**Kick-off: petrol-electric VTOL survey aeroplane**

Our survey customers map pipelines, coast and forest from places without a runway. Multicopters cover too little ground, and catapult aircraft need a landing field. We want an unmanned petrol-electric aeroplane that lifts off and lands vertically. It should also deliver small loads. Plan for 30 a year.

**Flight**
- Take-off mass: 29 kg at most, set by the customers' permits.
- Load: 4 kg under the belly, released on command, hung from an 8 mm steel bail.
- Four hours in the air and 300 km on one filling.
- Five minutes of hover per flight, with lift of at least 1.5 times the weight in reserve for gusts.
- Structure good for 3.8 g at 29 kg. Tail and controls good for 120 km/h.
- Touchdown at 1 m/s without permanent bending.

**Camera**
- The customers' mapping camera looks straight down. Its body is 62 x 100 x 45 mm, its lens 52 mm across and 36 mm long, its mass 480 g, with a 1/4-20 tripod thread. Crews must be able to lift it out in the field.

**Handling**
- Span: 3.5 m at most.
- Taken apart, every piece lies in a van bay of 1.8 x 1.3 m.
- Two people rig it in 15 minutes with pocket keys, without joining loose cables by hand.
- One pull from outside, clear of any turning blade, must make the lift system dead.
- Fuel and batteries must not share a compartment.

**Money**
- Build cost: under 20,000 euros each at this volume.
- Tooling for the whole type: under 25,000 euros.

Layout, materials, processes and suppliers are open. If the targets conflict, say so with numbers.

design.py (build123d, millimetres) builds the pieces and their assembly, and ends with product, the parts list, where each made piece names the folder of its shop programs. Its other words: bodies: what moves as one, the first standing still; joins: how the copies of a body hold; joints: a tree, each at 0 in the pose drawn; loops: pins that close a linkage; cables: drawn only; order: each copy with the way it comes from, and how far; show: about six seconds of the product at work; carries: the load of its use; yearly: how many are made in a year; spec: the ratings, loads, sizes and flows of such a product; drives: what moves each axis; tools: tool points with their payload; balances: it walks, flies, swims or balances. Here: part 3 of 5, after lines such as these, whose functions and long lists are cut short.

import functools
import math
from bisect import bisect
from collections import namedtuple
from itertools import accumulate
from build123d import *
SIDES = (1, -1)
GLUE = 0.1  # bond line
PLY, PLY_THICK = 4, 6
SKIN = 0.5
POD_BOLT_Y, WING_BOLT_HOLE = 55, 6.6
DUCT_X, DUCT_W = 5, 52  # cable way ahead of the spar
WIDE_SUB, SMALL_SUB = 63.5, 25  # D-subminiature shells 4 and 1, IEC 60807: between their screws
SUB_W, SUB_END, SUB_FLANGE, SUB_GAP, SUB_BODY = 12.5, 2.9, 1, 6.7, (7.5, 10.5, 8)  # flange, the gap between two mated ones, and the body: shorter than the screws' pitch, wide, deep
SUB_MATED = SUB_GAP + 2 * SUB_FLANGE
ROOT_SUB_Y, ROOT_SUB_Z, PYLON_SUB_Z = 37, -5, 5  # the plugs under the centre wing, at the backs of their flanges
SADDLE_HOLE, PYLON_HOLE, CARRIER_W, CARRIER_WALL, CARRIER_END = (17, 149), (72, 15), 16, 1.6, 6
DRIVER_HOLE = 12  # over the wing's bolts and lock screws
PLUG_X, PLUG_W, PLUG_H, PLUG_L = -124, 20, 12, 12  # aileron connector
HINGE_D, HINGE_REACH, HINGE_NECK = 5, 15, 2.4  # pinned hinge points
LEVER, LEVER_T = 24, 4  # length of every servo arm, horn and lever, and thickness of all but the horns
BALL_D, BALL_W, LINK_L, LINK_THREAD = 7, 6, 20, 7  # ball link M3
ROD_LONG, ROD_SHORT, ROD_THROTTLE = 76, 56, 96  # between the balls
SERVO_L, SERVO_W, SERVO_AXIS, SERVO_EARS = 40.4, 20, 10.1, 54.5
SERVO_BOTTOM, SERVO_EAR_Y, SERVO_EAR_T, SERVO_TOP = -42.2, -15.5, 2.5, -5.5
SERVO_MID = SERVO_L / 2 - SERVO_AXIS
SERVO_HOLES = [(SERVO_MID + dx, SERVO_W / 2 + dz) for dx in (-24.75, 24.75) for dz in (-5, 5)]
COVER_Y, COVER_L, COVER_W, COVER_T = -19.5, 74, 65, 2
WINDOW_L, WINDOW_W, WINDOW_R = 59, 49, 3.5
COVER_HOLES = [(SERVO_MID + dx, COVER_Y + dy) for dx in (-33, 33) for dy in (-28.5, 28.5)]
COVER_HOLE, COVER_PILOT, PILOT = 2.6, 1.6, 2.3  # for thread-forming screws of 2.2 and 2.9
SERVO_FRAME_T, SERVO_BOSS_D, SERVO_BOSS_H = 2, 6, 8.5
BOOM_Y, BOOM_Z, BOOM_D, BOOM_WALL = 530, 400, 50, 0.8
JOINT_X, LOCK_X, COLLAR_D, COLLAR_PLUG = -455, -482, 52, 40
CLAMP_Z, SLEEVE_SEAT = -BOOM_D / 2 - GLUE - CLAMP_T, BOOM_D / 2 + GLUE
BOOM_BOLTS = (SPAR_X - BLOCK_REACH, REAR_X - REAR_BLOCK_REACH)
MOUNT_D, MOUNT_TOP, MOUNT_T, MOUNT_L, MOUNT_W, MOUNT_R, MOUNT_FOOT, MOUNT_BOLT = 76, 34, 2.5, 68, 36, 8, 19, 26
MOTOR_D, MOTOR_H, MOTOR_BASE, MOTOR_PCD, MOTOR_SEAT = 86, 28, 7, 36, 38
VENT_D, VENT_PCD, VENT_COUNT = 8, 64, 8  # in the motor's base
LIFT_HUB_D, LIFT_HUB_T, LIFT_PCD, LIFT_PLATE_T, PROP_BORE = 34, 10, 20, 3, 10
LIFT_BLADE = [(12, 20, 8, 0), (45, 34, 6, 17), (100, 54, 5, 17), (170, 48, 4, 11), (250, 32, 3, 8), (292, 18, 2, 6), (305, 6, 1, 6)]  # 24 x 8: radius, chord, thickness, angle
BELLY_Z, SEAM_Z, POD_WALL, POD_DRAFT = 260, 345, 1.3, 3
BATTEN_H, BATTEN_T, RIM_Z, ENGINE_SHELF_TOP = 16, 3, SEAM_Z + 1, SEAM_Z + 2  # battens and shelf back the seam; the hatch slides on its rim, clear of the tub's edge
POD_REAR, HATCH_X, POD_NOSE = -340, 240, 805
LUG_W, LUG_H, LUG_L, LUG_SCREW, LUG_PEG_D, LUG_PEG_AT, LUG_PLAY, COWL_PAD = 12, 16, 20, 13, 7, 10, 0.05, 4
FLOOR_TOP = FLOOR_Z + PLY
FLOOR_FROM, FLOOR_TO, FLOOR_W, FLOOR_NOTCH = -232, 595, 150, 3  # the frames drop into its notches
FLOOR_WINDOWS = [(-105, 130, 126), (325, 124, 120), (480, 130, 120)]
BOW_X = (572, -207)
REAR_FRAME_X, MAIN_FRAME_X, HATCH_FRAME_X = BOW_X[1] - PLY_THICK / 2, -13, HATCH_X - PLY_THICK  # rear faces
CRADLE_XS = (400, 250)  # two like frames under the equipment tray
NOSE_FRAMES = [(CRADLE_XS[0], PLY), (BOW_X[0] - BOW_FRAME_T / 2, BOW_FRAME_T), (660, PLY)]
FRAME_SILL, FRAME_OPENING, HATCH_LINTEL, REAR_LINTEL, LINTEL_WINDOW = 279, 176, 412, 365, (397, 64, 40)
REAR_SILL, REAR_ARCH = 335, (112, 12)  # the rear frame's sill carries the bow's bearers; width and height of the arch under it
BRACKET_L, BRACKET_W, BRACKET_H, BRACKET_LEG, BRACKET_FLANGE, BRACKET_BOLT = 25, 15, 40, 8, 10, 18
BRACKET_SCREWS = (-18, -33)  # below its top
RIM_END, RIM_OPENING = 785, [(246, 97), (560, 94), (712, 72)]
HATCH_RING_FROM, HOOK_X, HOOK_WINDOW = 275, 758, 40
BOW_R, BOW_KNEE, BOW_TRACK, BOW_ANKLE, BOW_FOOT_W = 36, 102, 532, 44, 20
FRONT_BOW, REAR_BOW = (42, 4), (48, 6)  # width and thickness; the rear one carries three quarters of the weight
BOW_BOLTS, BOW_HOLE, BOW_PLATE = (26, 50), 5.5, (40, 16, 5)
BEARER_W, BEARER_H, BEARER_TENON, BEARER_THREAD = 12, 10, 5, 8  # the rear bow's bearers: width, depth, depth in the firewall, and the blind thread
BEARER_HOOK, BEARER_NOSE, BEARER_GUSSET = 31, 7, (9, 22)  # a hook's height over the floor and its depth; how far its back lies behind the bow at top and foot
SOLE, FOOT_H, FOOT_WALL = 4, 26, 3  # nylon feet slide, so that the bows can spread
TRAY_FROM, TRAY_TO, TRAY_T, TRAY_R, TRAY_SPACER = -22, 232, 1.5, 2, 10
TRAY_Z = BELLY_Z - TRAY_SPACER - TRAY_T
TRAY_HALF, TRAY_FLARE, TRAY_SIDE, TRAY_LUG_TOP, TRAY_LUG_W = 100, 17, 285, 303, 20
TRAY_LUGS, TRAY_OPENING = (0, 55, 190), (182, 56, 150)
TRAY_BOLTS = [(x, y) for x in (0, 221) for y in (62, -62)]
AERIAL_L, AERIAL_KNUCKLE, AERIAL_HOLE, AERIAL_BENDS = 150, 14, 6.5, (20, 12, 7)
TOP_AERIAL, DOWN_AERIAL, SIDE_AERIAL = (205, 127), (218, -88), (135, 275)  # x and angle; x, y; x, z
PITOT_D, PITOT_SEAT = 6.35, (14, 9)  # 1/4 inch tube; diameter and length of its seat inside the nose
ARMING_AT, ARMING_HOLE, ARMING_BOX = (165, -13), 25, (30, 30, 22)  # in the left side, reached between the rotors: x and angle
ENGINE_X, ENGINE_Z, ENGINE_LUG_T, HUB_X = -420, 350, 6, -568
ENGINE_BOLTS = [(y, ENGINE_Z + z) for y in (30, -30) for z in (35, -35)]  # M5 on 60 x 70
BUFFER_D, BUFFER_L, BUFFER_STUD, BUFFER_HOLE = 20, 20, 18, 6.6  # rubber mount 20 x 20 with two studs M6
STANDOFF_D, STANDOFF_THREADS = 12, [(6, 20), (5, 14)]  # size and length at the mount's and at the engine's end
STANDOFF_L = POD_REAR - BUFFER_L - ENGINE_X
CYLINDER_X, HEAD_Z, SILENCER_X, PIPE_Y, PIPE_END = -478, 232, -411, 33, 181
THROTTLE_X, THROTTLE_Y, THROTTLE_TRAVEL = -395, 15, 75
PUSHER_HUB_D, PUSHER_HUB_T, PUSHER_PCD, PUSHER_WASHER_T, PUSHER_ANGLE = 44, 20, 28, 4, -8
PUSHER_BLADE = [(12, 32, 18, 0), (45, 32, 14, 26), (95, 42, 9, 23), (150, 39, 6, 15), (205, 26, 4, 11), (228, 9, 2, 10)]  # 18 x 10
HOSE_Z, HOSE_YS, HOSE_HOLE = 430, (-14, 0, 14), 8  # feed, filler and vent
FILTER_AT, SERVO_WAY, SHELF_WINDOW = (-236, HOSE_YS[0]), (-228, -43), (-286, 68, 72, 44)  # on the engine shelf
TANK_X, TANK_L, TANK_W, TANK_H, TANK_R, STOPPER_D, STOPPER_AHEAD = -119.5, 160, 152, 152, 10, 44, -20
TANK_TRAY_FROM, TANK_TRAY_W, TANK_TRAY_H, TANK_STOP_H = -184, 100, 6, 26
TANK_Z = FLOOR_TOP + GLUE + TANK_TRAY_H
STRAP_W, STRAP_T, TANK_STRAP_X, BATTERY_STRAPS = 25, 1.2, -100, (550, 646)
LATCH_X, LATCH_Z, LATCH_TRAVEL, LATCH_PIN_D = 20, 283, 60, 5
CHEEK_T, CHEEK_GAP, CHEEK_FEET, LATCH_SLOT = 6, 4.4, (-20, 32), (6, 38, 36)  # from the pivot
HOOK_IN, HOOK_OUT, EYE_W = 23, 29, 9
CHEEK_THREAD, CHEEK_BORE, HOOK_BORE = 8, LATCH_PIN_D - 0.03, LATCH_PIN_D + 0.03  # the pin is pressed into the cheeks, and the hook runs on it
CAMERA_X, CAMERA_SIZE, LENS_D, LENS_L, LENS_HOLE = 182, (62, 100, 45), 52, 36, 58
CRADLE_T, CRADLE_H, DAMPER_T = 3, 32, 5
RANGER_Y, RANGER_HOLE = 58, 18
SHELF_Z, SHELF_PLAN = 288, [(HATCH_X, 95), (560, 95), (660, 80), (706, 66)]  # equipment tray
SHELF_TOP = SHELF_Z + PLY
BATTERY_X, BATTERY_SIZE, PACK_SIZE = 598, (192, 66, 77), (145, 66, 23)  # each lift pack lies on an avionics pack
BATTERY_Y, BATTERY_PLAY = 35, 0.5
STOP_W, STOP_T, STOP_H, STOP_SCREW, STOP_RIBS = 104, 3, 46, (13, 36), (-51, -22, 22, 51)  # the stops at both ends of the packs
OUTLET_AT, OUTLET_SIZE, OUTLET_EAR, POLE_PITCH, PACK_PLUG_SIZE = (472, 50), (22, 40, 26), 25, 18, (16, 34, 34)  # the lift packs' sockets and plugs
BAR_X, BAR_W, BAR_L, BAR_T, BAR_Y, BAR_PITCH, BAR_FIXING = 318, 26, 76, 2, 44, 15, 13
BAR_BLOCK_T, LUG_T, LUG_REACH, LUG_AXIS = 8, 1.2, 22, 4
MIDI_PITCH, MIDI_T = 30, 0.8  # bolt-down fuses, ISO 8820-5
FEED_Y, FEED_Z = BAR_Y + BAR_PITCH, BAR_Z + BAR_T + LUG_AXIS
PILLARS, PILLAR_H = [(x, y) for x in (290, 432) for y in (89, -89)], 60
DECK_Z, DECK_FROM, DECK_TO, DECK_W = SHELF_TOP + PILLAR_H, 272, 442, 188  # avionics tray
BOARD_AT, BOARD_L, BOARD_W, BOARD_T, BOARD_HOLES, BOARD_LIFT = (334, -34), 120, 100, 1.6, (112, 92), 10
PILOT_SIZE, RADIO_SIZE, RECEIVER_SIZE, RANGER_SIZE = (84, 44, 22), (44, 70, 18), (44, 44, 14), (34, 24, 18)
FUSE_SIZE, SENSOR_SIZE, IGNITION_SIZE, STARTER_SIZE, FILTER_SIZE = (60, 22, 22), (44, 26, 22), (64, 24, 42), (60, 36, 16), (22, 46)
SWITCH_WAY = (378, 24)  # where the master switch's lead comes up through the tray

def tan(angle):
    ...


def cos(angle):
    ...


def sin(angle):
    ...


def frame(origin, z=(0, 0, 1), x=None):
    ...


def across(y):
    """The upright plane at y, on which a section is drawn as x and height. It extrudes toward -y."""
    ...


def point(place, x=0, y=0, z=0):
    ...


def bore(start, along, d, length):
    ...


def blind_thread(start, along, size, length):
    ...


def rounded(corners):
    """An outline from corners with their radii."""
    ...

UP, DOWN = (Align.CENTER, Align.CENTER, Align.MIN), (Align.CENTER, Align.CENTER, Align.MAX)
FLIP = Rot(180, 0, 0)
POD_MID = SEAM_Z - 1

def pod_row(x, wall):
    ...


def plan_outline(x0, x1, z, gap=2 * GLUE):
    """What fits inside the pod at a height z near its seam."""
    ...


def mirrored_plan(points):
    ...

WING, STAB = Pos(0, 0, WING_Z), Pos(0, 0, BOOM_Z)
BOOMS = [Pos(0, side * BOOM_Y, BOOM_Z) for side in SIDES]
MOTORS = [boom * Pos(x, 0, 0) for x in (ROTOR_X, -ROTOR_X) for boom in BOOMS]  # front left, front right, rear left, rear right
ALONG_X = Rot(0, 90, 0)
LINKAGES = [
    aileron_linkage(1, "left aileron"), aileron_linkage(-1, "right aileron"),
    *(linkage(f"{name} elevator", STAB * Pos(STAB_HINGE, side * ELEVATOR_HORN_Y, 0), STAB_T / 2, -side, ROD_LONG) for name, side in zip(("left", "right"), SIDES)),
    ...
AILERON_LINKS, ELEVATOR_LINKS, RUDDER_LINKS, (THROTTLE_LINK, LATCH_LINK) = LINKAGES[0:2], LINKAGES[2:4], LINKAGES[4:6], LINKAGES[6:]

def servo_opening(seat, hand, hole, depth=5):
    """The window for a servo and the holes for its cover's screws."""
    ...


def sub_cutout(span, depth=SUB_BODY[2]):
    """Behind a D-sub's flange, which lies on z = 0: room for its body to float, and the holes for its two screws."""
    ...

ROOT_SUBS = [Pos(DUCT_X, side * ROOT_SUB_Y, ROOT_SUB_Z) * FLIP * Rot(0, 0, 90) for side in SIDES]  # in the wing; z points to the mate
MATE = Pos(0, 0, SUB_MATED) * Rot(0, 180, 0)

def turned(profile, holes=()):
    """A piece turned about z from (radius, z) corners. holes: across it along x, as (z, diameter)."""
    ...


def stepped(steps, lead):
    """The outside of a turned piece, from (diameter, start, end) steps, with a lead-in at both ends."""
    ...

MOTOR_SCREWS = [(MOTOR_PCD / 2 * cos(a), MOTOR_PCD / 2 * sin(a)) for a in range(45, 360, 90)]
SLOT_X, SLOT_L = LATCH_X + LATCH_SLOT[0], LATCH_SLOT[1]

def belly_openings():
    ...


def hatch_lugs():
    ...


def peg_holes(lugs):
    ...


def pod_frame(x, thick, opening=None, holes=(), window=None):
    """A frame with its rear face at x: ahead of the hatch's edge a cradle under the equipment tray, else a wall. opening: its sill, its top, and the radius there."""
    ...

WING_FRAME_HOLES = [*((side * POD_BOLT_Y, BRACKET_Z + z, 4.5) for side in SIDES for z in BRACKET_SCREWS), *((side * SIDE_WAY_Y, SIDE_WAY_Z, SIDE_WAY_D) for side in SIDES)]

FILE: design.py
def make_rear_frame():
    return pod_frame(REAR_FRAME_X, PLY_THICK, (REAR_SILL, REAR_LINTEL, 15), [*WING_FRAME_HOLES, *((y, HOSE_Z, HOSE_HOLE) for y in HOSE_YS)], LINTEL_WINDOW)


def make_main_frame():
    """A closed wall between the fuel and the batteries' side of the pod."""
    return pod_frame(MAIN_FRAME_X, PLY_THICK, holes=WING_FRAME_HOLES)


def make_hatch_frame():
    return pod_frame(HATCH_FRAME_X, PLY_THICK, (FRAME_SILL, HATCH_LINTEL, 45), [(y, z, LUG_PEG_D) for y, z in peg_holes(hatch_lugs())])


def make_nose_frame(number):
    return pod_frame(*NOSE_FRAMES[number - 1])


def make_floor():
    with BuildPart() as floor:
        with BuildSketch():
            with Locations(((FLOOR_FROM + FLOOR_TO) / 2, 0)):
                RectangleRounded(FLOOR_TO - FLOOR_FROM, FLOOR_W, 10)
            add(belly_openings(), mode=Mode.SUBTRACT)
            for x, length, width in FLOOR_WINDOWS:
                with Locations((x, 0)):
                    RectangleRounded(length, width, 20, mode=Mode.SUBTRACT)
            for x, thick in [*((x, PLY_THICK) for x in (REAR_FRAME_X, MAIN_FRAME_X, HATCH_FRAME_X)), (CRADLE_XS[1], PLY), *NOSE_FRAMES[:2]]:
                with Locations((x + thick / 2, 0)), GridLocations(0, FLOOR_W, 1, 2):
                    Rectangle(thick + 0.4, 2 * FLOOR_NOTCH, mode=Mode.SUBTRACT)
        extrude(amount=PLY)
    return floor.part


BATTEN_SECTION = [(-BATTEN_T, -BATTEN_H / 2), (-BATTEN_H / 2 * tan(POD_DRAFT), -BATTEN_H / 2), (0, 0), (-BATTEN_H / 2 * tan(POD_DRAFT), BATTEN_H / 2), (-BATTEN_T, BATTEN_H / 2)]
BATTEN_BAYS = [(REAR_FRAME_X + PLY_THICK, MAIN_FRAME_X), (MAIN_FRAME_X + PLY_THICK, HATCH_FRAME_X)]


def make_batten(bay):
    """Bonded behind the seam of tub and deck, between two frames; its ridge lies in the pod's widest line."""
    with BuildPart() as batten:
        with BuildSketch(Plane.YZ):
            Polygon(*BATTEN_SECTION, align=None)
        extrude(amount=(bay[1] - bay[0]) / 2 - GLUE, both=True)
    return batten.part


def batten_place(bay, side):
    a, b = (Vector(x, side * (pod_row(x, POD_WALL)[1] - GLUE), POD_MID) for x in bay)
    return frame((a + b) / 2, (0, 0, side), b - a)


def make_tank_tray():
    """Bridges the floor's window, through which the tank's strap passes; its wall stops the tank at the front."""
    front, end = TANK_X + TANK_L / 2 + 1, MAIN_FRAME_X - GLUE
    with BuildPart() as tray:
        with BuildSketch():
            with Locations(((TANK_TRAY_FROM + end) / 2, 0)):
                Rectangle(end - TANK_TRAY_FROM, TANK_TRAY_W)
            for x0, x1 in ((TANK_TRAY_FROM, TANK_STRAP_X), (TANK_STRAP_X, front + 2), (front - 2, end)):
                with Locations(((x0 + x1) / 2, 0)), GridLocations(0, TANK_TRAY_W / 2 - 2, 1, 2):
                    RectangleRounded(x1 - x0 - 8, TANK_TRAY_W / 2 - 18, 4, mode=Mode.SUBTRACT)
        extrude(amount=TANK_TRAY_H)
        with Locations((front, 0, 0)):
            Box(2, TANK_TRAY_W, TANK_STOP_H, align=(Align.MIN, Align.CENTER, Align.MIN))
        with BuildSketch(*[across(y) for y in (1 - TANK_TRAY_W / 2, 0, TANK_TRAY_W / 2 - 1)]):
            Polygon((front, 0), (end, 0), (end, TANK_TRAY_H), (front + 2, TANK_STOP_H), (front, TANK_STOP_H), align=None)
        extrude(amount=1, both=True)
    return tray.part


def make_engine_shelf():
    with BuildPart() as shelf:
        extrude(plan_outline(POD_REAR + PLY_THICK + GLUE, REAR_FRAME_X - GLUE, ENGINE_SHELF_TOP, GLUE / 2), PLY, dir=(0, 0, 1))
        add(servo_opening(Pos(0, 0, PLY - ENGINE_SHELF_TOP) * THROTTLE_LINK.seat, THROTTLE_LINK.hand, SERVO_BOSS_D + 0.6, SERVO_BOSS_H), mode=Mode.SUBTRACT)
        with Locations(SERVO_WAY):
            Hole(7)
        with BuildSketch():  # for a spanner on the lower mounts' nuts
            with Locations(*[(SHELF_WINDOW[0], side * SHELF_WINDOW[1]) for side in SIDES]):
                RectangleRounded(*SHELF_WINDOW[2:], 10)
        extrude(amount=PLY, mode=Mode.SUBTRACT)
    return shelf.part


def rim_ring(start, z):
    with BuildSketch() as rim:
        add(plan_outline(start, RIM_END, z))
        with BuildSketch(mode=Mode.SUBTRACT) as opening:
            Polygon(*mirrored_plan(RIM_OPENING), align=None)
            fillet(opening.vertices(), 4)
    return rim.sketch


def make_hatch_rim():
    with BuildPart() as rim:
        with BuildSketch():
            add(rim_ring(HATCH_X + GLUE, RIM_Z))
            with Locations((HOOK_X, 0)):
                RectangleRounded(HOOK_WINDOW, HOOK_WINDOW, 4, mode=Mode.SUBTRACT)
        extrude(amount=PLY)
    return rim.part


def make_hatch_ring():
    with BuildPart() as part:
        with BuildSketch():
            add(rim_ring(HATCH_RING_FROM, RIM_Z + PLY))
            with Locations((HOOK_X, 0)):
                Circle(LUG_PEG_D / 2, mode=Mode.SUBTRACT)
        extrude(amount=PLY)
    return part.part


def make_hatch_hook():
    """Slides back under the rim as the hatch is shut."""
    with BuildPart() as hook:
        with BuildSketch(Plane.XZ):
            Polygon((-18, -GLUE), (-18, -PLY - 0.3), (-27, -PLY - 0.3), (-30, -PLY - 1.5), (-30, -PLY - 3.5), (6, -PLY - 3.5), (6, -GLUE), align=None)
        extrude(amount=12, both=True)
        with Locations((0, 0, -1)):
            Cylinder(LUG_PEG_D / 2 - 0.15, PLY + 1, align=UP)
    return hook.part


STOPS = [Pos(BATTERY_X, 0, SHELF_TOP) * Rot(0, 0, turn) * Pos(PACK_SIZE[0] / 2 + BATTERY_PLAY, 0, 0) for turn in (0, 180)]
STOP_SCREWS = [(p.X, p.Y) for stop in STOPS for side in SIDES for p in [point(stop, STOP_SCREW[0], side * STOP_SCREW[1])]]
OUTLET_SCREWS = [(OUTLET_AT[0], side * OUTLET_AT[1] + ear * OUTLET_EAR) for side in SIDES for ear in SIDES]


def make_equipment_tray():
    with BuildPart() as tray:
        with BuildSketch():
            Polygon(*mirrored_plan([(SHELF_PLAN[0][0] + GLUE, SHELF_PLAN[0][1]), *SHELF_PLAN[1:]]), align=None)
            with Locations(*[(x, 2 * k * BATTERY_Y) for x in BATTERY_STRAPS for k in (-1, 0, 1)]):
                Rectangle(STRAP_W + 2, 2 * BATTERY_Y - BATTERY_SIZE[1], mode=Mode.SUBTRACT)
            with Locations(*PILLARS, *OUTLET_SCREWS):
                Circle(1.7, mode=Mode.SUBTRACT)
            with Locations(*STOP_SCREWS):
                Circle(2.25, mode=Mode.SUBTRACT)
            with Locations((410, 0)):
                RectangleRounded(90, 80, 20, mode=Mode.SUBTRACT)
            with Locations((BATTERY_X, 0)), GridLocations(0, 2 * BATTERY_Y, 1, 2):
                RectangleRounded(44, 48, 10, mode=Mode.SUBTRACT)
        extrude(amount=PLY)
    return tray.part


def make_battery_stop():
    """x = 0 meets the ends of both avionics packs; the lift packs lie on its step, against its wall."""
    step, high = (BATTERY_SIZE[0] - PACK_SIZE[0]) / 2, PACK_SIZE[2]
    with BuildPart() as stop:
        with BuildSketch(Plane.XZ):
            Polygon((0, 0), (step + STOP_T, 0), (step + STOP_T, STOP_T), (0, STOP_T), align=None)
            Polygon((step - 6, high - 2), (step + STOP_T, high - 2), (step + STOP_T, STOP_H), (step + 1, STOP_H), (step, STOP_H - 3), (step, high), (step - 6, high), align=None)
        extrude(amount=STOP_W / 2, both=True)
        with Locations(*[(0, y) for y in STOP_RIBS]):
            Box(step + STOP_T, 2, high, align=(Align.MIN, Align.CENTER, Align.MIN))
        with Locations((STOP_SCREW[0], 0)), GridLocations(0, 2 * STOP_SCREW[1], 1, 2):
            Cylinder(2.25, STOP_T, align=UP, mode=Mode.SUBTRACT)
    return stop.part


def make_deck_carrier():
    """Bonded to the main frame, round the heads of the brackets' screws; it holds both receptacles under the wing. z = 0 is the wing's seat."""
    wall, top, length = MAIN_FRAME_X + PLY_THICK + GLUE, ROOT_SUB_Z - SUB_MATED, SADDLE_HOLE[1] + 3
    with BuildPart() as carrier:
        with BuildSketch(Plane.YZ.offset(wall)):
            with Locations((0, top - 4)):
                Rectangle(length, 22)
            with Locations((0, top)), GridLocations(2 * POD_BOLT_Y, 0, 2, 1):
                Rectangle(12, 60, mode=Mode.SUBTRACT)
        extrude(amount=DUCT_X - CARRIER_W / 2 - wall)
        with Locations((DUCT_X, 0, top)):
            Box(CARRIER_W, length, SUB_BODY[2], align=DOWN)
        add([place * MATE * sub_cutout(WIDE_SUB) for place in ROOT_SUBS], mode=Mode.SUBTRACT)
    return carrier.part


BOARD_SCREWS = [(BOARD_AT[0] + dx * BOARD_HOLES[0] / 2, BOARD_AT[1] + dy * BOARD_HOLES[1] / 2) for dx in SIDES for dy in SIDES]


def make_avionics_tray():
    with BuildPart() as tray:
        with BuildSketch():
            with Locations(((DECK_FROM + DECK_TO) / 2, 0)):
                RectangleRounded(DECK_TO - DECK_FROM, DECK_W, 6)
            with Locations(*PILLARS, *BOARD_SCREWS):
                Circle(1.7, mode=Mode.SUBTRACT)
            with Locations(SWITCH_WAY):
                Circle(3.1, mode=Mode.SUBTRACT)
            with Locations(BOARD_AT):
                RectangleRounded(BOARD_L - 30, BOARD_W - 30, 10, mode=Mode.SUBTRACT)
        extrude(amount=PLY)
    return tray.part


def make_supply_board():
    with BuildPart() as board:
        with BuildSketch():
            Rectangle(BOARD_L, BOARD_W)
            with GridLocations(*BOARD_HOLES, 2, 2):
                Circle(1.6, mode=Mode.SUBTRACT)
        extrude(amount=BOARD_T)
    return board.part


BAR_TERMINALS = [(0, k * BAR_PITCH) for k in range(-2, 3)]
BRANCHES = [y for _, y in BAR_TERMINALS if BAR_Y + y != FEED_Y]  # on the plus bar, each has a fuse
BAR_FIXINGS = [(BAR_FIXING, side * 2 * BAR_PITCH) for side in SIDES]


def make_bus_bar():
    with BuildPart() as bar:
        with BuildSketch():
            with Locations((BAR_FIXING / 2 - 1, 0)):
                RectangleRounded(BAR_W, BAR_L, 3)
            with Locations(*BAR_TERMINALS):
                Circle(2.75, mode=Mode.SUBTRACT)
            with Locations(*BAR_FIXINGS):
                Circle(1.7, mode=Mode.SUBTRACT)
        extrude(amount=BAR_T)
    return bar.part


def make_bus_block():
    """Carries both bars, and on a step the far ends of the four fuses."""
    with BuildPart() as block:
        with Locations((BAR_FIXING / 2, 0, 0)):
            Box(BAR_W + 2, 2 * BAR_Y + BAR_L + 4, BAR_BLOCK_T, align=UP)
            Box(BAR_W + 2, 4, BAR_BLOCK_T + 14, align=UP)  # a wall between the poles
        with Locations((0, BAR_Y, 0)):
            Box(MIDI_PITCH, BAR_L, 2, align=(Align.MAX, Align.CENTER, Align.MIN))
        with Locations((-MIDI_PITCH, BAR_Y, 0)):
            Box(14, BAR_L, BAR_BLOCK_T + BAR_T, align=UP)
        nuts = [*((x, y + side * BAR_Y, BAR_BLOCK_T) for side in SIDES for x, y in BAR_TERMINALS), *((-MIDI_PITCH, BAR_Y + y, BAR_BLOCK_T + BAR_T) for y in BRANCHES)]
        with Locations(*nuts):
            Hole(3)
        with BuildSketch(*[Plane(spot) for spot in nuts]):  # each holds a nylon-insert nut M5
            RegularPolygon(4.15, 6, major_radius=False)
        extrude(amount=-6.4, mode=Mode.SUBTRACT)
        with Locations(*[(x, y + side * BAR_Y) for side in SIDES for x, y in BAR_FIXINGS]):
            Hole(PILOT / 2)
    return block.part


def make_wing_bracket():
    """An angle that hangs from one of the wing's bolts, screwed to a frame at x = 0; its top is y = 0."""
    with BuildPart() as bracket:
        with BuildSketch():
            add(rounded([(0, 0, 0), (0, -BRACKET_H, 0), (BRACKET_LEG, -BRACKET_H, 2), (BRACKET_LEG, -BRACKET_FLANGE, 3), (BRACKET_L, -BRACKET_FLANGE, 2), (BRACKET_L, 0, 0)]))
        extrude(amount=BRACKET_W)
        add(bore((BRACKET_BOLT, 0, BRACKET_W / 2), (0, -1, 0), 6, BRACKET_FLANGE), mode=Mode.SUBTRACT)  # M6
        add([bore((0, y, BRACKET_W / 2), (1, 0, 0), 4, BRACKET_LEG) for y in BRACKET_SCREWS], mode=Mode.SUBTRACT)  # M4
    return bracket.part


BOW_TAPER = 24  # from each corner to where the leg narrows


def bow_line(thick):
    """The middle of the strip, from a foot to its knee, and the slope of the leg."""
    line = [(BOW_TRACK / 2, SOLE), (BOW_TRACK / 2, BOW_ANKLE), (BOW_KNEE, BELLY_Z - thick / 2)]
    return line, math.degrees(math.atan2(line[2][1] - BOW_ANKLE, BOW_TRACK / 2 - BOW_KNEE))


def landing_bow(width, thick):
    line, slope = bow_line(thick)
    with BuildPart() as bow:
        with BuildSketch(Plane.YZ):
            with BuildLine():
                FilletPolyline(*line, *[(-y, z) for y, z in line[::-1]], radius=BOW_R + thick / 2)
            trace(line_width=thick)
        extrude(amount=width / 2, both=True)
        leg = math.dist(*line[1:])
        for side in SIDES:  # each leg narrows toward its foot
            knee = Plane((0, side * BOW_KNEE, line[2][1]), x_dir=(0, side * cos(slope), -sin(slope)), z_dir=(0, side * sin(slope), cos(slope)))
            with BuildSketch(knee):
                Polygon((BOW_TAPER, width / 2), (leg - BOW_TAPER, BOW_FOOT_W / 2), (leg + 60, BOW_FOOT_W / 2), (leg + 60, width), (BOW_TAPER, width), align=None)
                mirror(about=Plane.XZ)
            extrude(amount=40, both=True, mode=Mode.SUBTRACT)
        with GridLocations(*BOW_BOLTS, 2, 2):
            Hole(BOW_HOLE / 2)
    return bow.part


def make_front_bow():
    return landing_bow(*FRONT_BOW)


def make_landing_bow():
    return landing_bow(*REAR_BOW)


def bow_foot(thick):
    with BuildPart() as foot:
        Box(BOW_FOOT_W + 2 * FOOT_WALL, thick + 2 * FOOT_WALL, FOOT_H, align=UP)
        fillet(foot.edges().filter_by(Axis.Z) + foot.edges().group_by(Axis.Z)[0], FOOT_WALL)
        with Locations((0, 0, SOLE)):
            Box(BOW_FOOT_W + 4 * GLUE, thick + 4 * GLUE, FOOT_H, align=UP, mode=Mode.SUBTRACT)
    return foot.part


def make_front_foot():
    return bow_foot(FRONT_BOW[1])


def make_foot():
    return bow_foot(REAR_BOW[1])


def make_bow_plate():
    with BuildPart() as plate:
        with BuildSketch():
            RectangleRounded(*BOW_PLATE[:2], 3)
            with GridLocations(BOW_BOLTS[0], 0, 2, 1):
                Circle(2.5, mode=Mode.SUBTRACT)  # M5
        extrude(amount=BOW_PLATE[2])
    return plate.part


def make_bow_bearer():
    """Holds two of the rear bow's screws: it hooks into the rear frame, and its tail into the firewall. x = 0 lies over the bow, y = 0 on the floor."""
    toe, thin, step = BOW_PLATE[0] / 2, BOW_PLATE[2], BEARER_H - BOW_PLATE[2]  # its toe passes under the tank
    front, back, top = PLY_THICK / 2, -PLY_THICK / 2 - GLUE, BEARER_HOOK + BEARER_NOSE
    heel, end, tenon = FLOOR_FROM - BOW_X[1], POD_REAR - BOW_X[1], BEARER_H - BEARER_TENON
    with BuildPart() as bearer:
        with BuildSketch():
            add(rounded([(toe, 0, 0), (toe, thin, 2), (toe / 2, thin, 0), (toe / 2 - step, BEARER_H, 2), (back, BEARER_H, 2), (back, BEARER_HOOK, 0), (front, BEARER_HOOK, 0), (front, top, 0),
                         (-BEARER_GUSSET[0], top, 2), (-BEARER_GUSSET[1], BEARER_H, 6), (end, BEARER_H, 0), (end, tenon, 0), (end + PLY_THICK, tenon, 0), (heel, 0, 0)]))
        extrude(amount=BEARER_W)
        add(bore((BOW_BOLTS[0] / 2, 0, BEARER_W / 2), (0, 1, 0), 5, thin), mode=Mode.SUBTRACT)  # M5
        add(blind_thread((-BOW_BOLTS[0] / 2, 0, BEARER_W / 2), (0, 1, 0), 5, BEARER_THREAD), mode=Mode.SUBTRACT)
    return bearer.part

TRAY_LINE = [(TRAY_HALF + TRAY_FLARE, TRAY_LUG_TOP), (TRAY_HALF + TRAY_FLARE, TRAY_Z + TRAY_T / 2 + TRAY_FLARE), (TRAY_HALF, TRAY_Z + TRAY_T / 2)]  # the middle of the sheet
LUG_EYE_Z, LUG_EYE_D = TRAY_LUG_TOP - TRAY_LUG_W / 2, 9


def tray_openings():
    with BuildSketch() as openings:
        with Locations((TRAY_OPENING[0], 0)):
            RectangleRounded(*TRAY_OPENING[1:], 6)
        with Locations((SLOT_X, 0)):
            RectangleRounded(SLOT_L + 30, LATCH_SLOT[2] + 14, 6)
        with Locations(*TRAY_BOLTS):
            Circle(2.25)
        with Locations(DOWN_AERIAL):
            Circle(AERIAL_HOLE / 2)
    return openings.sketch


def tray_side(bottom, left):
    """One side of the load tray down to a height, with its lashing eyes."""
    with BuildSketch() as side:
        with Locations((TRAY_FROM, bottom)):
            Rectangle(TRAY_TO - TRAY_FROM, TRAY_SIDE - bottom, align=(Align.MIN, Align.MIN))
        fillet(side.vertices().group_by(Axis.Y)[-1], 5)
        with Locations(*[(x, LUG_EYE_Z) for x in TRAY_LUGS]):
            Circle(TRAY_LUG_W / 2)
            Rectangle(TRAY_LUG_W, TRAY_LUG_W / 2, align=(Align.CENTER, Align.MAX))
            Circle(LUG_EYE_D / 2, mode=Mode.SUBTRACT)
        with Locations(SIDE_AERIAL):
            if left:
                Circle(AERIAL_HOLE / 2, mode=Mode.SUBTRACT)
    return side.sketch


def make_load_tray():
    with BuildPart() as tray:
        with BuildSketch(Plane.YZ.offset(TRAY_FROM)):
            with BuildLine():
                FilletPolyline(*TRAY_LINE, *[(-y, z) for y, z in TRAY_LINE[::-1]], radius=TRAY_R + TRAY_T / 2)
            trace(line_width=TRAY_T)
        extrude(amount=TRAY_TO - TRAY_FROM)
        with BuildSketch(Plane.XZ):
            add(tray_side(TRAY_Z - 1, False))
        extrude(amount=150, both=True, mode=Mode.INTERSECT)
        add(bore((SIDE_AERIAL[0], TRAY_HALF, SIDE_AERIAL[1]), (0, 1, 0), AERIAL_HOLE, 30), mode=Mode.SUBTRACT)
        with BuildSketch(Plane.XY.offset(TRAY_Z)):
            add(tray_openings())
        extrude(amount=TRAY_T, mode=Mode.SUBTRACT)
    return tray.part


CHEEK_FOOT = FLOOR_TOP - LATCH_Z
HOOK_BALL = (LEVER * sin(LATCH_TRAVEL / 2), LEVER * cos(LATCH_TRAVEL / 2))


def make_latch_cheek():
    """Stands on the floor, and reaches down through it with a notch for the load's eye."""
    x0, x1 = CHEEK_FEET[0] - 5, CHEEK_FEET[1] + 5
    with BuildPart() as cheek:
        with BuildSketch():
            Polygon((x0, CHEEK_FOOT), (-12, CHEEK_FOOT), (-12, -HOOK_OUT), (-EYE_W / 2 - 2, -HOOK_OUT), (-EYE_W / 2, -HOOK_IN), (-EYE_W / 2, EYE_W - HOOK_IN), (EYE_W / 2, EYE_W - HOOK_IN), (EYE_W / 2, -HOOK_IN),
                    (EYE_W / 2 + 2, -HOOK_OUT), (12, -HOOK_OUT), (12, CHEEK_FOOT), (x1, CHEEK_FOOT), (x1, -3), (7, 8), (-7, 8), (x0, -3), align=None)
            Circle(CHEEK_BORE / 2, mode=Mode.SUBTRACT)
        extrude(amount=CHEEK_T)
        for x in CHEEK_FEET:
            add(blind_thread((x, CHEEK_FOOT, CHEEK_T / 2), (0, 1, 0), 3, CHEEK_THREAD), mode=Mode.SUBTRACT)
    return cheek.part


def make_latch_hook():
    """Its finger is an arc about the pivot, so that the load cannot turn it."""
    with BuildPart() as hook:
        with BuildSketch():
            with BuildLine():
                finger = CenterArc((0, 0), HOOK_IN, 252, 40)
                back = CenterArc((0, 0), HOOK_OUT, 256, 52)
                Line(finger @ 0, back @ 0)
                Polyline(finger @ 1, (7, -12), (0, -6), (6, 2), back @ 1)
            make_face()
            Circle(7)
            SlotCenterPoint(Vector(HOOK_BALL) / 2, HOOK_BALL, 8)
            Circle(HOOK_BORE / 2, mode=Mode.SUBTRACT)
            with Locations(HOOK_BALL):
                Circle(1.5, mode=Mode.SUBTRACT)  # M3
        extrude(amount=LEVER_T)
    return hook.part


def make_latch_stand():
    """Carries the latch's servo over the floor."""
    tall = LATCH_Z + SERVO_W / 2 - FLOOR_TOP - GLUE
    with BuildPart() as stand:
        with BuildSketch():
            with Locations((SERVO_MID, COVER_Y)):
                RectangleRounded(COVER_L, COVER_W, 4)
        extrude(amount=3)
        with BuildSketch():
            with Locations(*COVER_HOLES):
                Circle(3.6)
        extrude(amount=tall)
        with BuildSketch(Plane.XY.offset(tall)):
            with Locations((SERVO_MID, COVER_Y)):
                RectangleRounded(COVER_L, COVER_W, 4)
                RectangleRounded(WINDOW_L, WINDOW_W, WINDOW_R, mode=Mode.SUBTRACT)
        extrude(amount=-2)
        add(servo_opening(Location(), 1, COVER_PILOT, SERVO_BOSS_H), mode=Mode.SUBTRACT)
    return stand.part


CRADLE_SIZE = (CAMERA_SIZE[0] + 2 * CRADLE_T, 84)
CAMERA_Z = FLOOR_TOP + DAMPER_T + CRADLE_H


def cradle_foot():
    with BuildSketch() as foot:
        RectangleRounded(*CRADLE_SIZE, 4)
        Circle(LENS_HOLE / 2, mode=Mode.SUBTRACT)
    return foot.sketch


def make_camera_damper():
    with BuildPart() as damper:
        with BuildSketch():
            add(cradle_foot())
        extrude(amount=DAMPER_T)
    return damper.part


def make_camera_cradle():
    with BuildPart() as cradle:
        with BuildSketch():
            add(cradle_foot())
        extrude(amount=CRADLE_T)
        with Locations((-CAMERA_SIZE[0] / 2, 0, 0)):
            Box(CRADLE_T, 60, CRADLE_H + CAMERA_SIZE[2] - 8, align=(Align.MAX, Align.CENTER, Align.MIN))
        with GridLocations(0, 66, 1, 2):  # the camera's front rests on these
            Box(CAMERA_SIZE[0] + 2, 2, CRADLE_H, align=UP)
        add(bore((0, 0, CRADLE_H + CAMERA_SIZE[2] / 2), (-1, 0, 0), 6.8, 40), mode=Mode.SUBTRACT)  # tripod screw 1/4-20
    return cradle.part


STANDOFF_OUTSIDE = stepped([(STANDOFF_D, 0, STANDOFF_L)], 0.5)


def make_engine_standoff():
    with BuildPart() as standoff:
        add(turned([(0, 0), *STANDOFF_OUTSIDE, (0, STANDOFF_L)]))
        for z, inward, (size, length) in zip((0, STANDOFF_L), SIDES, STANDOFF_THREADS):
            add(blind_thread((0, 0, z), (0, 0, inward), size, length), mode=Mode.SUBTRACT)
    return standoff.part


# ---------------------------------------------------------------- bought parts

def screw(d, length, head_d, head_h, round_head=False, tip=0):
    with BuildPart() as part:
        with BuildSketch(Plane.XZ):
            with BuildLine():
                end = (0.1 * d, -length) if tip else (0.38 * d, -length)
                Polyline((head_d / 2, 0.15 * head_h), (head_d / 2, 0), (d / 2, 0), (d / 2, -length + (tip or 0.12 * d)), end, (0, -length), (0, head_h), (0.22 * head_d, head_h))
                if round_head:
                    RadiusArc((0.22 * head_d, head_h), (head_d / 2, 0.15 * head_h), 0.6 * head_d)
                else:
                    Polyline((0.22 * head_d, head_h), (0.45 * head_d, head_h), (head_d / 2, 0.9 * head_h), (head_d / 2, 0.15 * head_h))
            make_face()
        revolve(axis=Axis.Z)
        with BuildSketch(Plane.XY.offset(head_h)):
            RegularPolygon(0.18 * head_d, 6)
        extrude(amount=-0.55 * head_h, mode=Mode.SUBTRACT)
    return part.part


def cap_screw(d, length):
    return screw(d, length, {3: 5.5, 4: 7, 5: 8.5, 6: 10}[d], d)


def button_screw(d, length):
    return screw(d, length, 1.9 * d, 0.55 * d, True)


def tapping_screw(d, length):
    return screw(d, length, 1.9 * d, 0.83 * d, True, 0.8 * d)


def nut(d, flats, height, hexagon=None):
    with BuildPart() as part:
        with BuildSketch():
            RegularPolygon(flats / 2, 6, major_radius=False)
        extrude(amount=hexagon or height)
        Cylinder(0.46 * flats, height, align=UP)
        Hole(d / 2)
    return part.part


def sleeve(inside, outside, z0, z1):
    return turned([(inside / 2, z0), (outside / 2, z0), (outside / 2, z1), (inside / 2, z1)])


def case(length, width, height, r=3):
    """The housing of a bought unit, standing on z = 0."""
    with BuildPart() as part:
        with BuildSketch():
            RectangleRounded(length, width, r)
        extrude(amount=height)
        chamfer(part.edges().group_by(Axis.Z)[-1], min(r, height / 2) / 3)
    return part.part


def make_lock_bolt():
    with BuildPart() as bolt:
        add(turned([(0, -60), (2, -60), (2.5, -59.4), (2.5, 0), (5, 0), (5, 7), (10, 7.5), (10, 11), (9.4, 11.5), (0, 11.5)]))
        with Locations((0, 0, 9)), PolarLocations(10.6, 12):
            Cylinder(1.2, 6, mode=Mode.SUBTRACT)
        with BuildSketch(Plane.XY.offset(11.5)):  # for a key of 4
            RegularPolygon(2, 6, major_radius=False)
        extrude(amount=-4, mode=Mode.SUBTRACT)
    return bolt.part


def make_camera_screw():
    with BuildPart() as part:
        add(turned([(0, -9), (2.6, -9), (3.175, -8.3), (3.175, 0), (6, 0), (6, 4), (11, 4), (11, 10), (0, 10)]))
        with Locations((0, 0, 7)), PolarLocations(11.6, 12):
            Cylinder(1.4, 6, mode=Mode.SUBTRACT)
    return part.part


def make_hatch_screw():
    with BuildPart() as part:
        add(turned([(0, -10), (1.5, -10), (1.5, 0), (4.5, 0), (4, 6), (0, 6)]))
        with BuildSketch(Plane.YZ):
            with Locations((0, 8)):
                SlotOverall(30, 9)
        extrude(amount=1.5, both=True)
    return part.part


def make_servo_case():
    """Its output's axis is y."""
    with BuildPart() as servo:
        with BuildSketch(across(SERVO_TOP)):
            with Locations((SERVO_MID, 0)):
                RectangleRounded(SERVO_L, SERVO_W, 1)
        extrude(amount=SERVO_TOP - SERVO_BOTTOM)
        with BuildSketch(across(SERVO_EAR_Y + SERVO_EAR_T)):
            with Locations((SERVO_MID, 0)):
                RectangleRounded(SERVO_EARS, SERVO_W, 1.5)
            with Locations(*[(x, z - SERVO_W / 2) for x, z in SERVO_HOLES]):
                Circle(1.6, mode=Mode.SUBTRACT)  # the eyelets' bore
        extrude(amount=SERVO_EAR_T)
        add(bore((0, SERVO_TOP, 0), (0, 1, 0), 13, 1.6))
        add(bore((0, SERVO_TOP - 4, 0), (0, 1, 0), 6, 6), mode=Mode.SUBTRACT)
    return servo.part


def arm_blade():
    with BuildPart() as blade:
        with BuildSketch(Plane.XZ):
            Circle(5)
            with Locations((0, -LEVER)):
                Circle(3.6)
            Polygon((-5, 0), (-3.6, -LEVER), (3.6, -LEVER), (5, 0), align=None)
            with Locations((0, -LEVER)):
                Circle(1.5, mode=Mode.SUBTRACT)  # M3
        extrude(amount=LEVER_T / 2, both=True)
    return blade.part


def make_servo_arm():
    with BuildPart() as part:
        add(arm_blade())
        add(bore((0, 0, 0), (0, -1, 0), 9, 3.6))
        add(bore((0, 0, 0), (0, -1, 0), 5.9, 3.8 - SERVO_TOP))  # spline of 25 teeth
    return part.part


def make_link_ball():
    with BuildPart() as ball:
        Sphere(BALL_D / 2)
        Cylinder(2.1, BALL_W)
        Box(10, 10, BALL_W, mode=Mode.INTERSECT)
        Hole(1.55)
    return ball.part


def make_link_socket():
    with BuildPart() as socket:
        Cylinder(5, 3.6)
        with Locations((4, 0, 0)):
            Box(6, 5, 3.6, align=(Align.MIN, Align.CENTER, Align.CENTER))
        add(bore((8, 0, 0), (1, 0, 0), 5.4, LINK_L - 8))
        Sphere(BALL_D / 2 + 0.03, mode=Mode.SUBTRACT)
        add(bore((LINK_L, 0, 0), (-1, 0, 0), 3, LINK_THREAD + 2), mode=Mode.SUBTRACT)  # M3
    return socket.part


def rod_length(between):
    return between - 2 * (LINK_L - LINK_THREAD)


def make_hinge_fork():
    with BuildPart() as fork:
        add(bore((HINGE_NECK, 0, 0), (1, 0, 0), HINGE_D, HINGE_REACH - HINGE_NECK))
        with BuildSketch(Plane.XZ):
            Circle(1.6)
            Rectangle(HINGE_NECK + 1, 2.4, align=(Align.MIN, Align.CENTER))
        extrude(amount=1.9, both=True)
        Box(2 * HINGE_NECK, 1.7, 4, mode=Mode.SUBTRACT)
        add(bore((0, -1.9, 0), (0, 1, 0), 1.4, 3.8))
    return fork.part


def make_hinge_eye():
    with BuildPart() as eye:
        add(bore((-HINGE_NECK, 0, 0), (-1, 0, 0), HINGE_D, HINGE_REACH - HINGE_NECK))
        with BuildSketch(Plane.XZ):
            Circle(1.9)
            Rectangle(HINGE_NECK + 1, 2.6, align=(Align.MAX, Align.CENTER))
            Circle(0.73, mode=Mode.SUBTRACT)
        extrude(amount=0.78, both=True)
    return eye.part


def make_motor_base():
    with BuildPart() as base:
        add(turned([(0, 0), (MOUNT_D / 2, 0), (MOTOR_D / 2, 3), (MOTOR_D / 2, MOTOR_BASE), (12, MOTOR_BASE), (12, MOTOR_H - 5), (5.05, MOTOR_H - 5), (5.05, 2), (0, 2)]))
        with Locations(*MOTOR_SCREWS):
            Cylinder(2, 6, align=UP, mode=Mode.SUBTRACT)
        with PolarLocations(VENT_PCD / 2, VENT_COUNT):
            Hole(VENT_D / 2)
    return base.part


def make_motor_windings():
    with BuildPart() as windings:
        with BuildSketch(Plane.XY.offset(MOTOR_BASE + 1)):
            Circle(26)
            with PolarLocations(31.5, 18):
                Rectangle(13, 7)
            Circle(12, mode=Mode.SUBTRACT)
        extrude(amount=14)
    return windings.part


def make_motor_bell():
    with BuildPart() as bell:
        add(turned([(0, 2.5), (5, 2.5), (5, MOTOR_H - 4.9), (8, MOTOR_H - 4.9), (8, MOTOR_H - 3), (39, MOTOR_H - 3), (39, MOTOR_BASE + 1), (MOTOR_D / 2, MOTOR_BASE + 1), (MOTOR_D / 2, MOTOR_H - 4), (MOTOR_D / 2 - 3, MOTOR_H),
                    (15, MOTOR_H), (15, MOTOR_SEAT), (PROP_BORE / 2 - 0.03, MOTOR_SEAT), (PROP_BORE / 2 - 0.03, MOTOR_SEAT + LIFT_HUB_T - 1), (0, MOTOR_SEAT + LIFT_HUB_T - 1)]))
        with Locations((0, 0, MOTOR_H)):
            with PolarLocations(28, 6):
                Cylinder(9, 8, mode=Mode.SUBTRACT)
        with Locations((0, LIFT_PCD / 2, MOTOR_SEAT), (0, -LIFT_PCD / 2, MOTOR_SEAT)):
            Cylinder(2, 9, align=DOWN, mode=Mode.SUBTRACT)
    return bell.part


def propeller(rows, hub_d, hub_t, holes, hole_d):
    """Two blades along x; turning anticlockwise, it pulls toward +z."""
    with BuildPart() as blade:
        for r, chord, thick, angle in rows:
            with BuildSketch(Plane.YZ.offset(r) * Rot(0, 0, angle)):
                with BuildLine():
                    for side in SIDES:
                        Spline((chord / 2, 0), (chord / 6, side * thick / 2), (-chord / 2, 0), tangents=[(0, side), (-chord, -side * thick * 1.2)])
                make_face()
        loft()
    with BuildPart() as part:
        Cylinder(hub_d / 2, hub_t, align=UP)
        with Locations((0, 0, hub_t / 2)), PolarLocations(0, 2):
            add(blade.part)
        with Locations((0, 0, hub_t), (0, 0, -hub_t)):
            Cylinder(hub_d / 2 + 1, hub_t, align=UP, mode=Mode.SUBTRACT)
        Hole(PROP_BORE / 2)
        with Locations(*holes):
            Hole(hole_d / 2)
    return part.part


LIFT_SCREWS = [(0, side * LIFT_PCD / 2) for side in SIDES]
PUSHER_SCREWS = [(PUSHER_PCD / 2 * cos(a), PUSHER_PCD / 2 * sin(a)) for a in range(45, 360, 90)]


@functools.cache
def make_lift_propeller():
    return propeller(LIFT_BLADE, LIFT_HUB_D, LIFT_HUB_T, LIFT_SCREWS, 4.2)


def make_pusher():
    return propeller(PUSHER_BLADE, PUSHER_HUB_D, PUSHER_HUB_T, PUSHER_SCREWS, 5.2)


def propeller_plate(d, thick, holes, hole_d):
    with BuildPart() as plate:
        Cylinder(d / 2, thick, align=UP)
        chamfer(plate.edges().group_by(Axis.Z)[-1], 1)
        with Locations(*holes):
            Hole(hole_d / 2)
    return plate.part


STARTER_X, STARTER_MOTOR = (-526, -510), (-42, 28, 50)  # the gear on the crank; y, diameter and length of the geared motor that drives it


def make_crankcase():
    """Crankcase, cylinder, carburettor and starter; the crank's axis is x, at z = 0."""
    head = HEAD_Z - ENGINE_Z
    with BuildPart() as engine:
        with BuildSketch(Plane.YZ.offset(ENGINE_X)):  # back plate with four lugs
            Circle(29)
            for y, z in ENGINE_BOLTS:
                SlotCenterPoint((y / 2, (z - ENGINE_Z) / 2), (y, z - ENGINE_Z), 14)
            with Locations(*[(y, z - ENGINE_Z) for y, z in ENGINE_BOLTS]):
                Circle(2.6, mode=Mode.SUBTRACT)
        extrude(amount=-ENGINE_LUG_T)
        add(bore((ENGINE_X, 0, 0), (-1, 0, 0), 54, ENGINE_X - STARTER_X[1] - 4))
        add(bore((ENGINE_X, 0, 0), (-1, 0, 0), 48, ENGINE_X - STARTER_X[0] - 3))
        add(bore((STARTER_X[1] + 1, STARTER_MOTOR[0], 0), (1, 0, 0), *STARTER_MOTOR[1:]))
        add(bore((STARTER_X[1] + 1, STARTER_MOTOR[0], 0), (-1, 0, 0), 23, 9))
        with Locations((STARTER_X[1] + 14, STARTER_MOTOR[0] / 2, 0)):
            Box(16, -STARTER_MOTOR[0], 16)
        with Locations((CYLINDER_X, 0, head + 8)):
            Cylinder(21, -head - 8, align=UP)
        for k in range(9):  # cooling fins
            with BuildSketch(Plane.XY.offset(head + 8 + 7 * k)):
                with Locations((CYLINDER_X, 0)):
                    RectangleRounded(60, 62, 16)
            extrude(amount=2)
        with Locations((CYLINDER_X, 0, head)), GridLocations(0, 9, 1, 6):
            Box(44, 2, 9, align=UP)
        with Locations((CYLINDER_X, 0, head)):
            Cylinder(9, 9, align=UP)
        with Locations((CYLINDER_X, 0, head + 40)):  # exhaust port
            Box(SILENCER_X - 22 - CYLINDER_X, 28, 18, align=(Align.MIN, Align.CENTER, Align.CENTER))
        with Locations((ENGINE_X, 0, 0)):
            Box(40, 2 * THROTTLE_Y - LEVER_T - 1, 32, align=(Align.MIN, Align.CENTER, Align.CENTER))
        add(bore((ENGINE_X + 40, 0, 0), (1, 0, 0), 22, 10))
        add(bore((ENGINE_X + 51, 0, 0), (-1, 0, 0), 15, 16), mode=Mode.SUBTRACT)
        add(bore((THROTTLE_X, THROTTLE_Y, 0), (0, -1, 0), 5.06, 24), mode=Mode.SUBTRACT)
        add(bore((HUB_X, 0, 0), (1, 0, 0), 15.06, CYLINDER_X - HUB_X), mode=Mode.SUBTRACT)
    return engine.part


def make_crankshaft():
    """With the propeller's hub, and the starter's gear on its one-way clutch; z = 0 is the hub's face, z points forward."""
    back, front = (x - HUB_X for x in STARTER_X)
    with BuildPart() as crank:
        add(turned([(0, 1 - PUSHER_HUB_T), (PROP_BORE / 2 - 0.03, 1 - PUSHER_HUB_T), (PROP_BORE / 2 - 0.03, 0), (20, 0), (20, 14), (13, 20), (13, back), (30, back), (30, front), (25, front), (25, back + 2.9), (7.5, back + 2.9),
                    (7.5, CYLINDER_X - HUB_X - 1), (0, CYLINDER_X - HUB_X - 1)]))
        with Locations(*PUSHER_SCREWS):
            Cylinder(2.5, 13, align=UP, mode=Mode.SUBTRACT)
    return crank.part


def make_throttle_lever():
    with BuildPart() as part:
        add(arm_blade())
        add(bore((0, 0, 0), (0, 1, 0), 5, 23))
    return part.part


def make_silencer():
    with BuildPart() as silencer:
        with BuildSketch(Plane.XY.offset(HEAD_Z + 22)):
            with Locations((SILENCER_X, 0)):
                RectangleRounded(44, 88, 14)
        extrude(amount=40)
        with Locations((SILENCER_X, PIPE_Y, PIPE_END), (SILENCER_X, -PIPE_Y, PIPE_END)):
            Cylinder(9, HEAD_Z + 30 - PIPE_END, align=UP)
            Cylinder(8, HEAD_Z + 30 - PIPE_END, align=UP, mode=Mode.SUBTRACT)
    return silencer.part


def make_plug_cap():
    with BuildPart() as cap:
        Cylinder(8, 20, align=DOWN)
        add(bore((0, 0, -13), (0, 1, 0), 10, 20))
    return cap.part


def make_buffer():
    return turned([(0, -BUFFER_STUD), *stepped([(6, -BUFFER_STUD, 0), (BUFFER_D, 0, BUFFER_L), (6, BUFFER_L, BUFFER_L + BUFFER_STUD)], 0.7), (0, BUFFER_L + BUFFER_STUD)])


def make_tank():
    with BuildPart() as tank:
        Box(TANK_L, TANK_W, TANK_H, align=UP)
        fillet(tank.edges(), TANK_R)
        offset(amount=-1.5, mode=Mode.SUBTRACT)
        with Locations((STOPPER_AHEAD, 0, TANK_H - 1)):  # the stopper, with pickup, filler, vent and gauge
            Cylinder(STOPPER_D / 2, 13, align=UP)
        for y in HOSE_YS:
            add(bore((STOPPER_AHEAD, y, HOSE_Z - TANK_Z), (-1, 0, 0), 4, STOPPER_D / 2 + 8))
    return tank.part


def strap(corners, radii):
    """Webbing drawn tight round an outline of y and z."""
    with BuildPart() as part:
        with BuildSketch(Plane.YZ) as inside:
            add(rounded([(*corner, r) for corner, r in zip(corners, radii)]))
            held = inside.face()
            offset(amount=STRAP_T)
            add(held, mode=Mode.SUBTRACT)
        extrude(amount=STRAP_W / 2, both=True)
    return part.part


def make_tank_strap():
    out, up = TANK_W / 2 - TANK_R - TANK_TRAY_W / 2, TANK_R + TANK_TRAY_H  # from the tray's edge to the centre of the tank's corner
    knee = (out + TANK_R) * math.tan(math.atan2(up, out) - math.asin(TANK_R / math.hypot(out, up))) - TANK_TRAY_H
    half = [(TANK_TRAY_W / 2, -TANK_TRAY_H), (TANK_W / 2, knee), (TANK_W / 2, TANK_H)]
    return strap([*half, *((-y, z) for y, z in half[::-1])], [0, *[TANK_R] * 4, 0])


def make_battery_strap():
    half, top = BATTERY_SIZE[1] / 2, BATTERY_SIZE[2] + PACK_SIZE[2]
    return strap([(half, -PLY), (half, top), (-half, top), (-half, -PLY)], [0] * 4)


def make_aerial(bend):
    """Its rod is set at its knuckle, by so many degrees toward x."""
    with BuildPart() as aerial:
        add(turned([(0, -7), (3, -7), (3, 0), (5, 0), (5, 7), (3, 9), (3, AERIAL_KNUCKLE), (0, AERIAL_KNUCKLE)]))
        with Locations(Pos(0, 0, AERIAL_KNUCKLE) * Rot(0, bend, 0)):
            Cylinder(5, 8, rotation=(90, 0, 0))
            add(turned([(0, 0), (3.5, 0), (4.5, 8), (4.5, 40), (3, AERIAL_L - 2), (2, AERIAL_L), (0, AERIAL_L)]))
    return aerial.part


def fitting(flange, hole, inside):
    """A flanged fitting through the pod's skin."""
    return turned([(0, -inside), (hole / 2 - 0.1, -inside), (hole / 2 - 0.1, 0), (flange / 2, 0), (flange / 2, 1), (flange / 2 - 2, 2.5), (0, 2.5)])


def bulkhead_fitting(flange, inside):
    """With a thread M8 for a nut behind the pod's skin."""
    return turned([(0, -inside), (2, -inside), (2, -8), (4, -8), (4, 0), (flange / 2, 0), (flange / 2, 1), (flange / 2 - 2, 2.5), (0, 2.5)])


def make_strobe():
    with BuildPart() as strobe:
        with BuildSketch():
            SlotOverall(52, 17)
        extrude(amount=6)
        fillet(strobe.edges().group_by(Axis.Z)[-1], 3)
    return strobe.part


def make_panel_socket():
    with BuildPart() as socket:
        Box(PLUG_W, PLUG_L, PLUG_H, align=(Align.CENTER, Align.MAX, Align.CENTER))
        Box(PLUG_W - 4, 12, PLUG_H - 4, mode=Mode.SUBTRACT)
    return socket.part


def make_panel_plug():
    with BuildPart() as plug:
        Box(PLUG_W, PLUG_L, PLUG_H, align=(Align.CENTER, Align.MIN, Align.CENTER))
        Box(PLUG_W - 4.4, 11, PLUG_H - 4.4)
    return plug.part


def make_camera():
    with BuildPart() as camera:
        add(case(*CAMERA_SIZE, 4))
        Cylinder(LENS_D / 2, LENS_L, align=DOWN)
        with Locations((0, 0, -LENS_L)):
            Cylinder(LENS_D / 2 - 4, 3, align=UP, mode=Mode.SUBTRACT)
        add(bore((-CAMERA_SIZE[0] / 2, 0, CAMERA_SIZE[2] / 2), (1, 0, 0), 6.35, 7), mode=Mode.SUBTRACT)  # tripod thread 1/4-20
    return camera.part


def make_cable_lug():
    with BuildPart() as lug:
        with BuildSketch():
            Circle(5.5)
            Rectangle(12, 8, align=(Align.MIN, Align.CENTER))
            Circle(2.65, mode=Mode.SUBTRACT)
        extrude(amount=LUG_T)
        add(bore((10, 0, LUG_AXIS + 0.1), (1, 0, 0), 2 * LUG_AXIS, LUG_REACH - 10))
    return lug.part


def make_pillar(height):
    with BuildPart() as pillar:
        with BuildSketch():
            RegularPolygon(2.75, 6, major_radius=False)
            Circle(1.5, mode=Mode.SUBTRACT)
        extrude(amount=height)
    return pillar.part


def make_switch():
    with BuildPart() as switch:
        with Locations((0, 0, -POD_WALL)):
            Box(13, 8, 14, align=DOWN)
        add(turned([(0, -POD_WALL), (3, -POD_WALL), (3, 5), (1.4, 5), (1.6, 14), (0, 14)]))
    return switch.part


ARMING_GRIP = POD_WALL + 0.4  # its box bears on the curved wall


def make_arming_socket():
    """Put through the wall from inside; z = 0 is the wall's outside."""
    with BuildPart() as socket:
        with Locations((0, 0, -ARMING_GRIP)):
            Box(*ARMING_BOX, align=DOWN)
            Cylinder(12, ARMING_GRIP + 6, align=UP)  # M24 x 1.5
        with Locations((0, 0, 6)):
            Cylinder(9, 20, align=DOWN, mode=Mode.SUBTRACT)
    return socket.part


def make_arming_nut():
    with BuildPart() as ring:
        add(turned([(12, 0), (15.5, 0), (15.5, 3), (14.5, 4), (12, 4)]))
        with PolarLocations(16, 8):
            Cylinder(1.5, 4, align=UP, mode=Mode.SUBTRACT)
    return ring.part


def make_arming_plug():
    with BuildPart() as plug:
        add(turned([(0, -14), (8, -14), (9, -13), (9, 6), (11, 6), (11, 13), (0, 13)]))
        with Locations(Pos(0, 0, 14) * Rot(90, 0, 0)):
            Torus(7, 3)
    return plug.part


def make_battery_socket():
    with BuildPart() as socket:
        add(case(*OUTLET_SIZE))
        with BuildSketch():
            SlotCenterToCenter(2 * OUTLET_EAR, 10, rotation=90)
            with GridLocations(0, 2 * OUTLET_EAR, 1, 2):
                Circle(1.7, mode=Mode.SUBTRACT)
        extrude(amount=3)
        with Locations((0, 0, OUTLET_SIZE[2] / 2)):
            add(case(*PACK_PLUG_SIZE), mode=Mode.SUBTRACT)
    return socket.part


def make_branch_fuse():
    """It reaches from its hole at the origin toward x."""
    with BuildPart() as fuse:
        with BuildSketch():
            with Locations((MIDI_PITCH / 2, 0)):
                RectangleRounded(MIDI_PITCH + 11, 12, 2)
                with GridLocations(MIDI_PITCH, 0, 2, 1):
                    Circle(2.7, mode=Mode.SUBTRACT)
        extrude(amount=MIDI_T)
        with Locations((MIDI_PITCH / 2, 0, MIDI_T / 2)):
            Box(14, 12, 8)
    return fuse.part


def d_sub(span, power, male):
    """The back of its flange is z = 0, and its keyed shell points up."""
    with BuildPart() as sub:
        with BuildSketch():
            RectangleRounded(span + 2 * SUB_END, SUB_W, 1)
            with GridLocations(span, 0, 2, 1):
                Circle(1.6, mode=Mode.SUBTRACT)
        extrude(amount=SUB_FLANGE)
        with BuildSketch():
            RectangleRounded(span - SUB_BODY[0], SUB_BODY[1], 2)
        extrude(amount=-SUB_BODY[2])
        with BuildSketch(Plane.XY.offset(SUB_FLANGE)) as shell:
            Trapezoid(span - 7.5, 8, 80)
            fillet(shell.vertices(), 2.4)
            if male:
                inside = offset(amount=0.1)
                offset(amount=0.4)
                add(inside, mode=Mode.SUBTRACT)
        extrude(amount=SUB_GAP - 0.9 * male)
        if not male:
            chamfer(sub.edges().group_by(Axis.Z)[-1], 0.8)
        for x in power:
            add(bore((x, 0, SUB_FLANGE), (0, 0, 1), 3.6 + GLUE * (not male), SUB_GAP - 1.2 * male), mode=Mode.ADD if male else Mode.SUBTRACT)
    return sub.part


def make_hole_plug():
    shank = DRIVER_HOLE / 2 - 0.05
    with BuildPart() as plug:
        add(turned([(0, 0), (shank - 1.08, 0), (shank - 1.08, -9.5), (shank - 0.5, -9.5), (shank + 0.37, -3.8), (shank, -0.4), (shank, 0), (7.75, 0), (7.75, 1.2), (3, 1.5), (0, 1.5)]))
        with Locations((0, 0, -0.8)), PolarLocations(DRIVER_HOLE / 2, 4):
            Box(6, 1.5, 9, align=DOWN, mode=Mode.SUBTRACT)
    return plug.part


def make_pitot():
    return turned([(0, -12), (PITOT_D / 2, -12), (PITOT_D / 2, 12), (2, 15), (0.8, 15), (0.8, 5), (0, 5)])


def make_rangefinder():
    with BuildPart() as ranger:
        add(case(*RANGER_SIZE))
        Cylinder(RANGER_HOLE / 2 - 1, PLY + POD_WALL, align=DOWN)
    return ranger.part


def make_filter():
    return turned([(0, 0), *stepped([(FILTER_SIZE[0], 0, FILTER_SIZE[1])], 2), (0, FILTER_SIZE[1])])


def pin(d, length):
    return turned([(0, 0), *stepped([(d, 0, length)], 0.1 * d), (0, length)])


def make_pushrod(between):
    return turned([(0, -rod_length(between)), *stepped([(3, -rod_length(between), 0)], 0.36), (0, 0)])


# ---------------------------------------------------------------- the places of the copies

def upright(x):
    """Of a frame whose rear face is at x."""
    return Plane.YZ.offset(x).location


def station(y, thick=PLY):
    """Of a rib whose middle is at y."""
    return across(y + thick / 2).location


def pairs(values):
    return [side * value for side in SIDES for value in values]


def inward(side):
    return (0, -side, 0)


FORWARD, AFT, ABOVE, BELOW = (1, 0, 0), (-1, 0, 0), (0, 0, 1), (0, 0, -1)
SURFACE_LINKS = LINKAGES[:6]
SERVO_FRAMES = [link.seat * Pos(SERVO_MID, link.hand * COVER_Y, skin) for link, skin in (*((link, SKIN + GLUE) for link in LINKAGES[:4]), (THROTTLE_LINK, 0))]
LEFT_COVERED, RIGHT_COVERED = ([link for link in LINKAGES if link.hand == hand] for hand in SIDES)
RODS = {"Long pushrod": ROD_LONG, "Short pushrod": ROD_SHORT, "Throttle rod": ROD_THROTTLE}
SLEEVES = [*(boom * Pos(x, 0, CLAMP_Z) for boom in BOOMS for x in BOOM_BOLTS), *(motor * Pos(side * MOUNT_BOLT, 0, CLAMP_Z) for motor in MOTORS for side in SIDES)]
COLLARS = [boom * Pos(JOINT_X, 0, 0) * ALONG_X for boom in BOOMS]
WIDE_PLUGS = [*(WING * place for place in ROOT_SUBS), *(WING * Pos(DUCT_X, side * BOOM_Y, PYLON_SUB_Z) * FLIP for side in SIDES)]
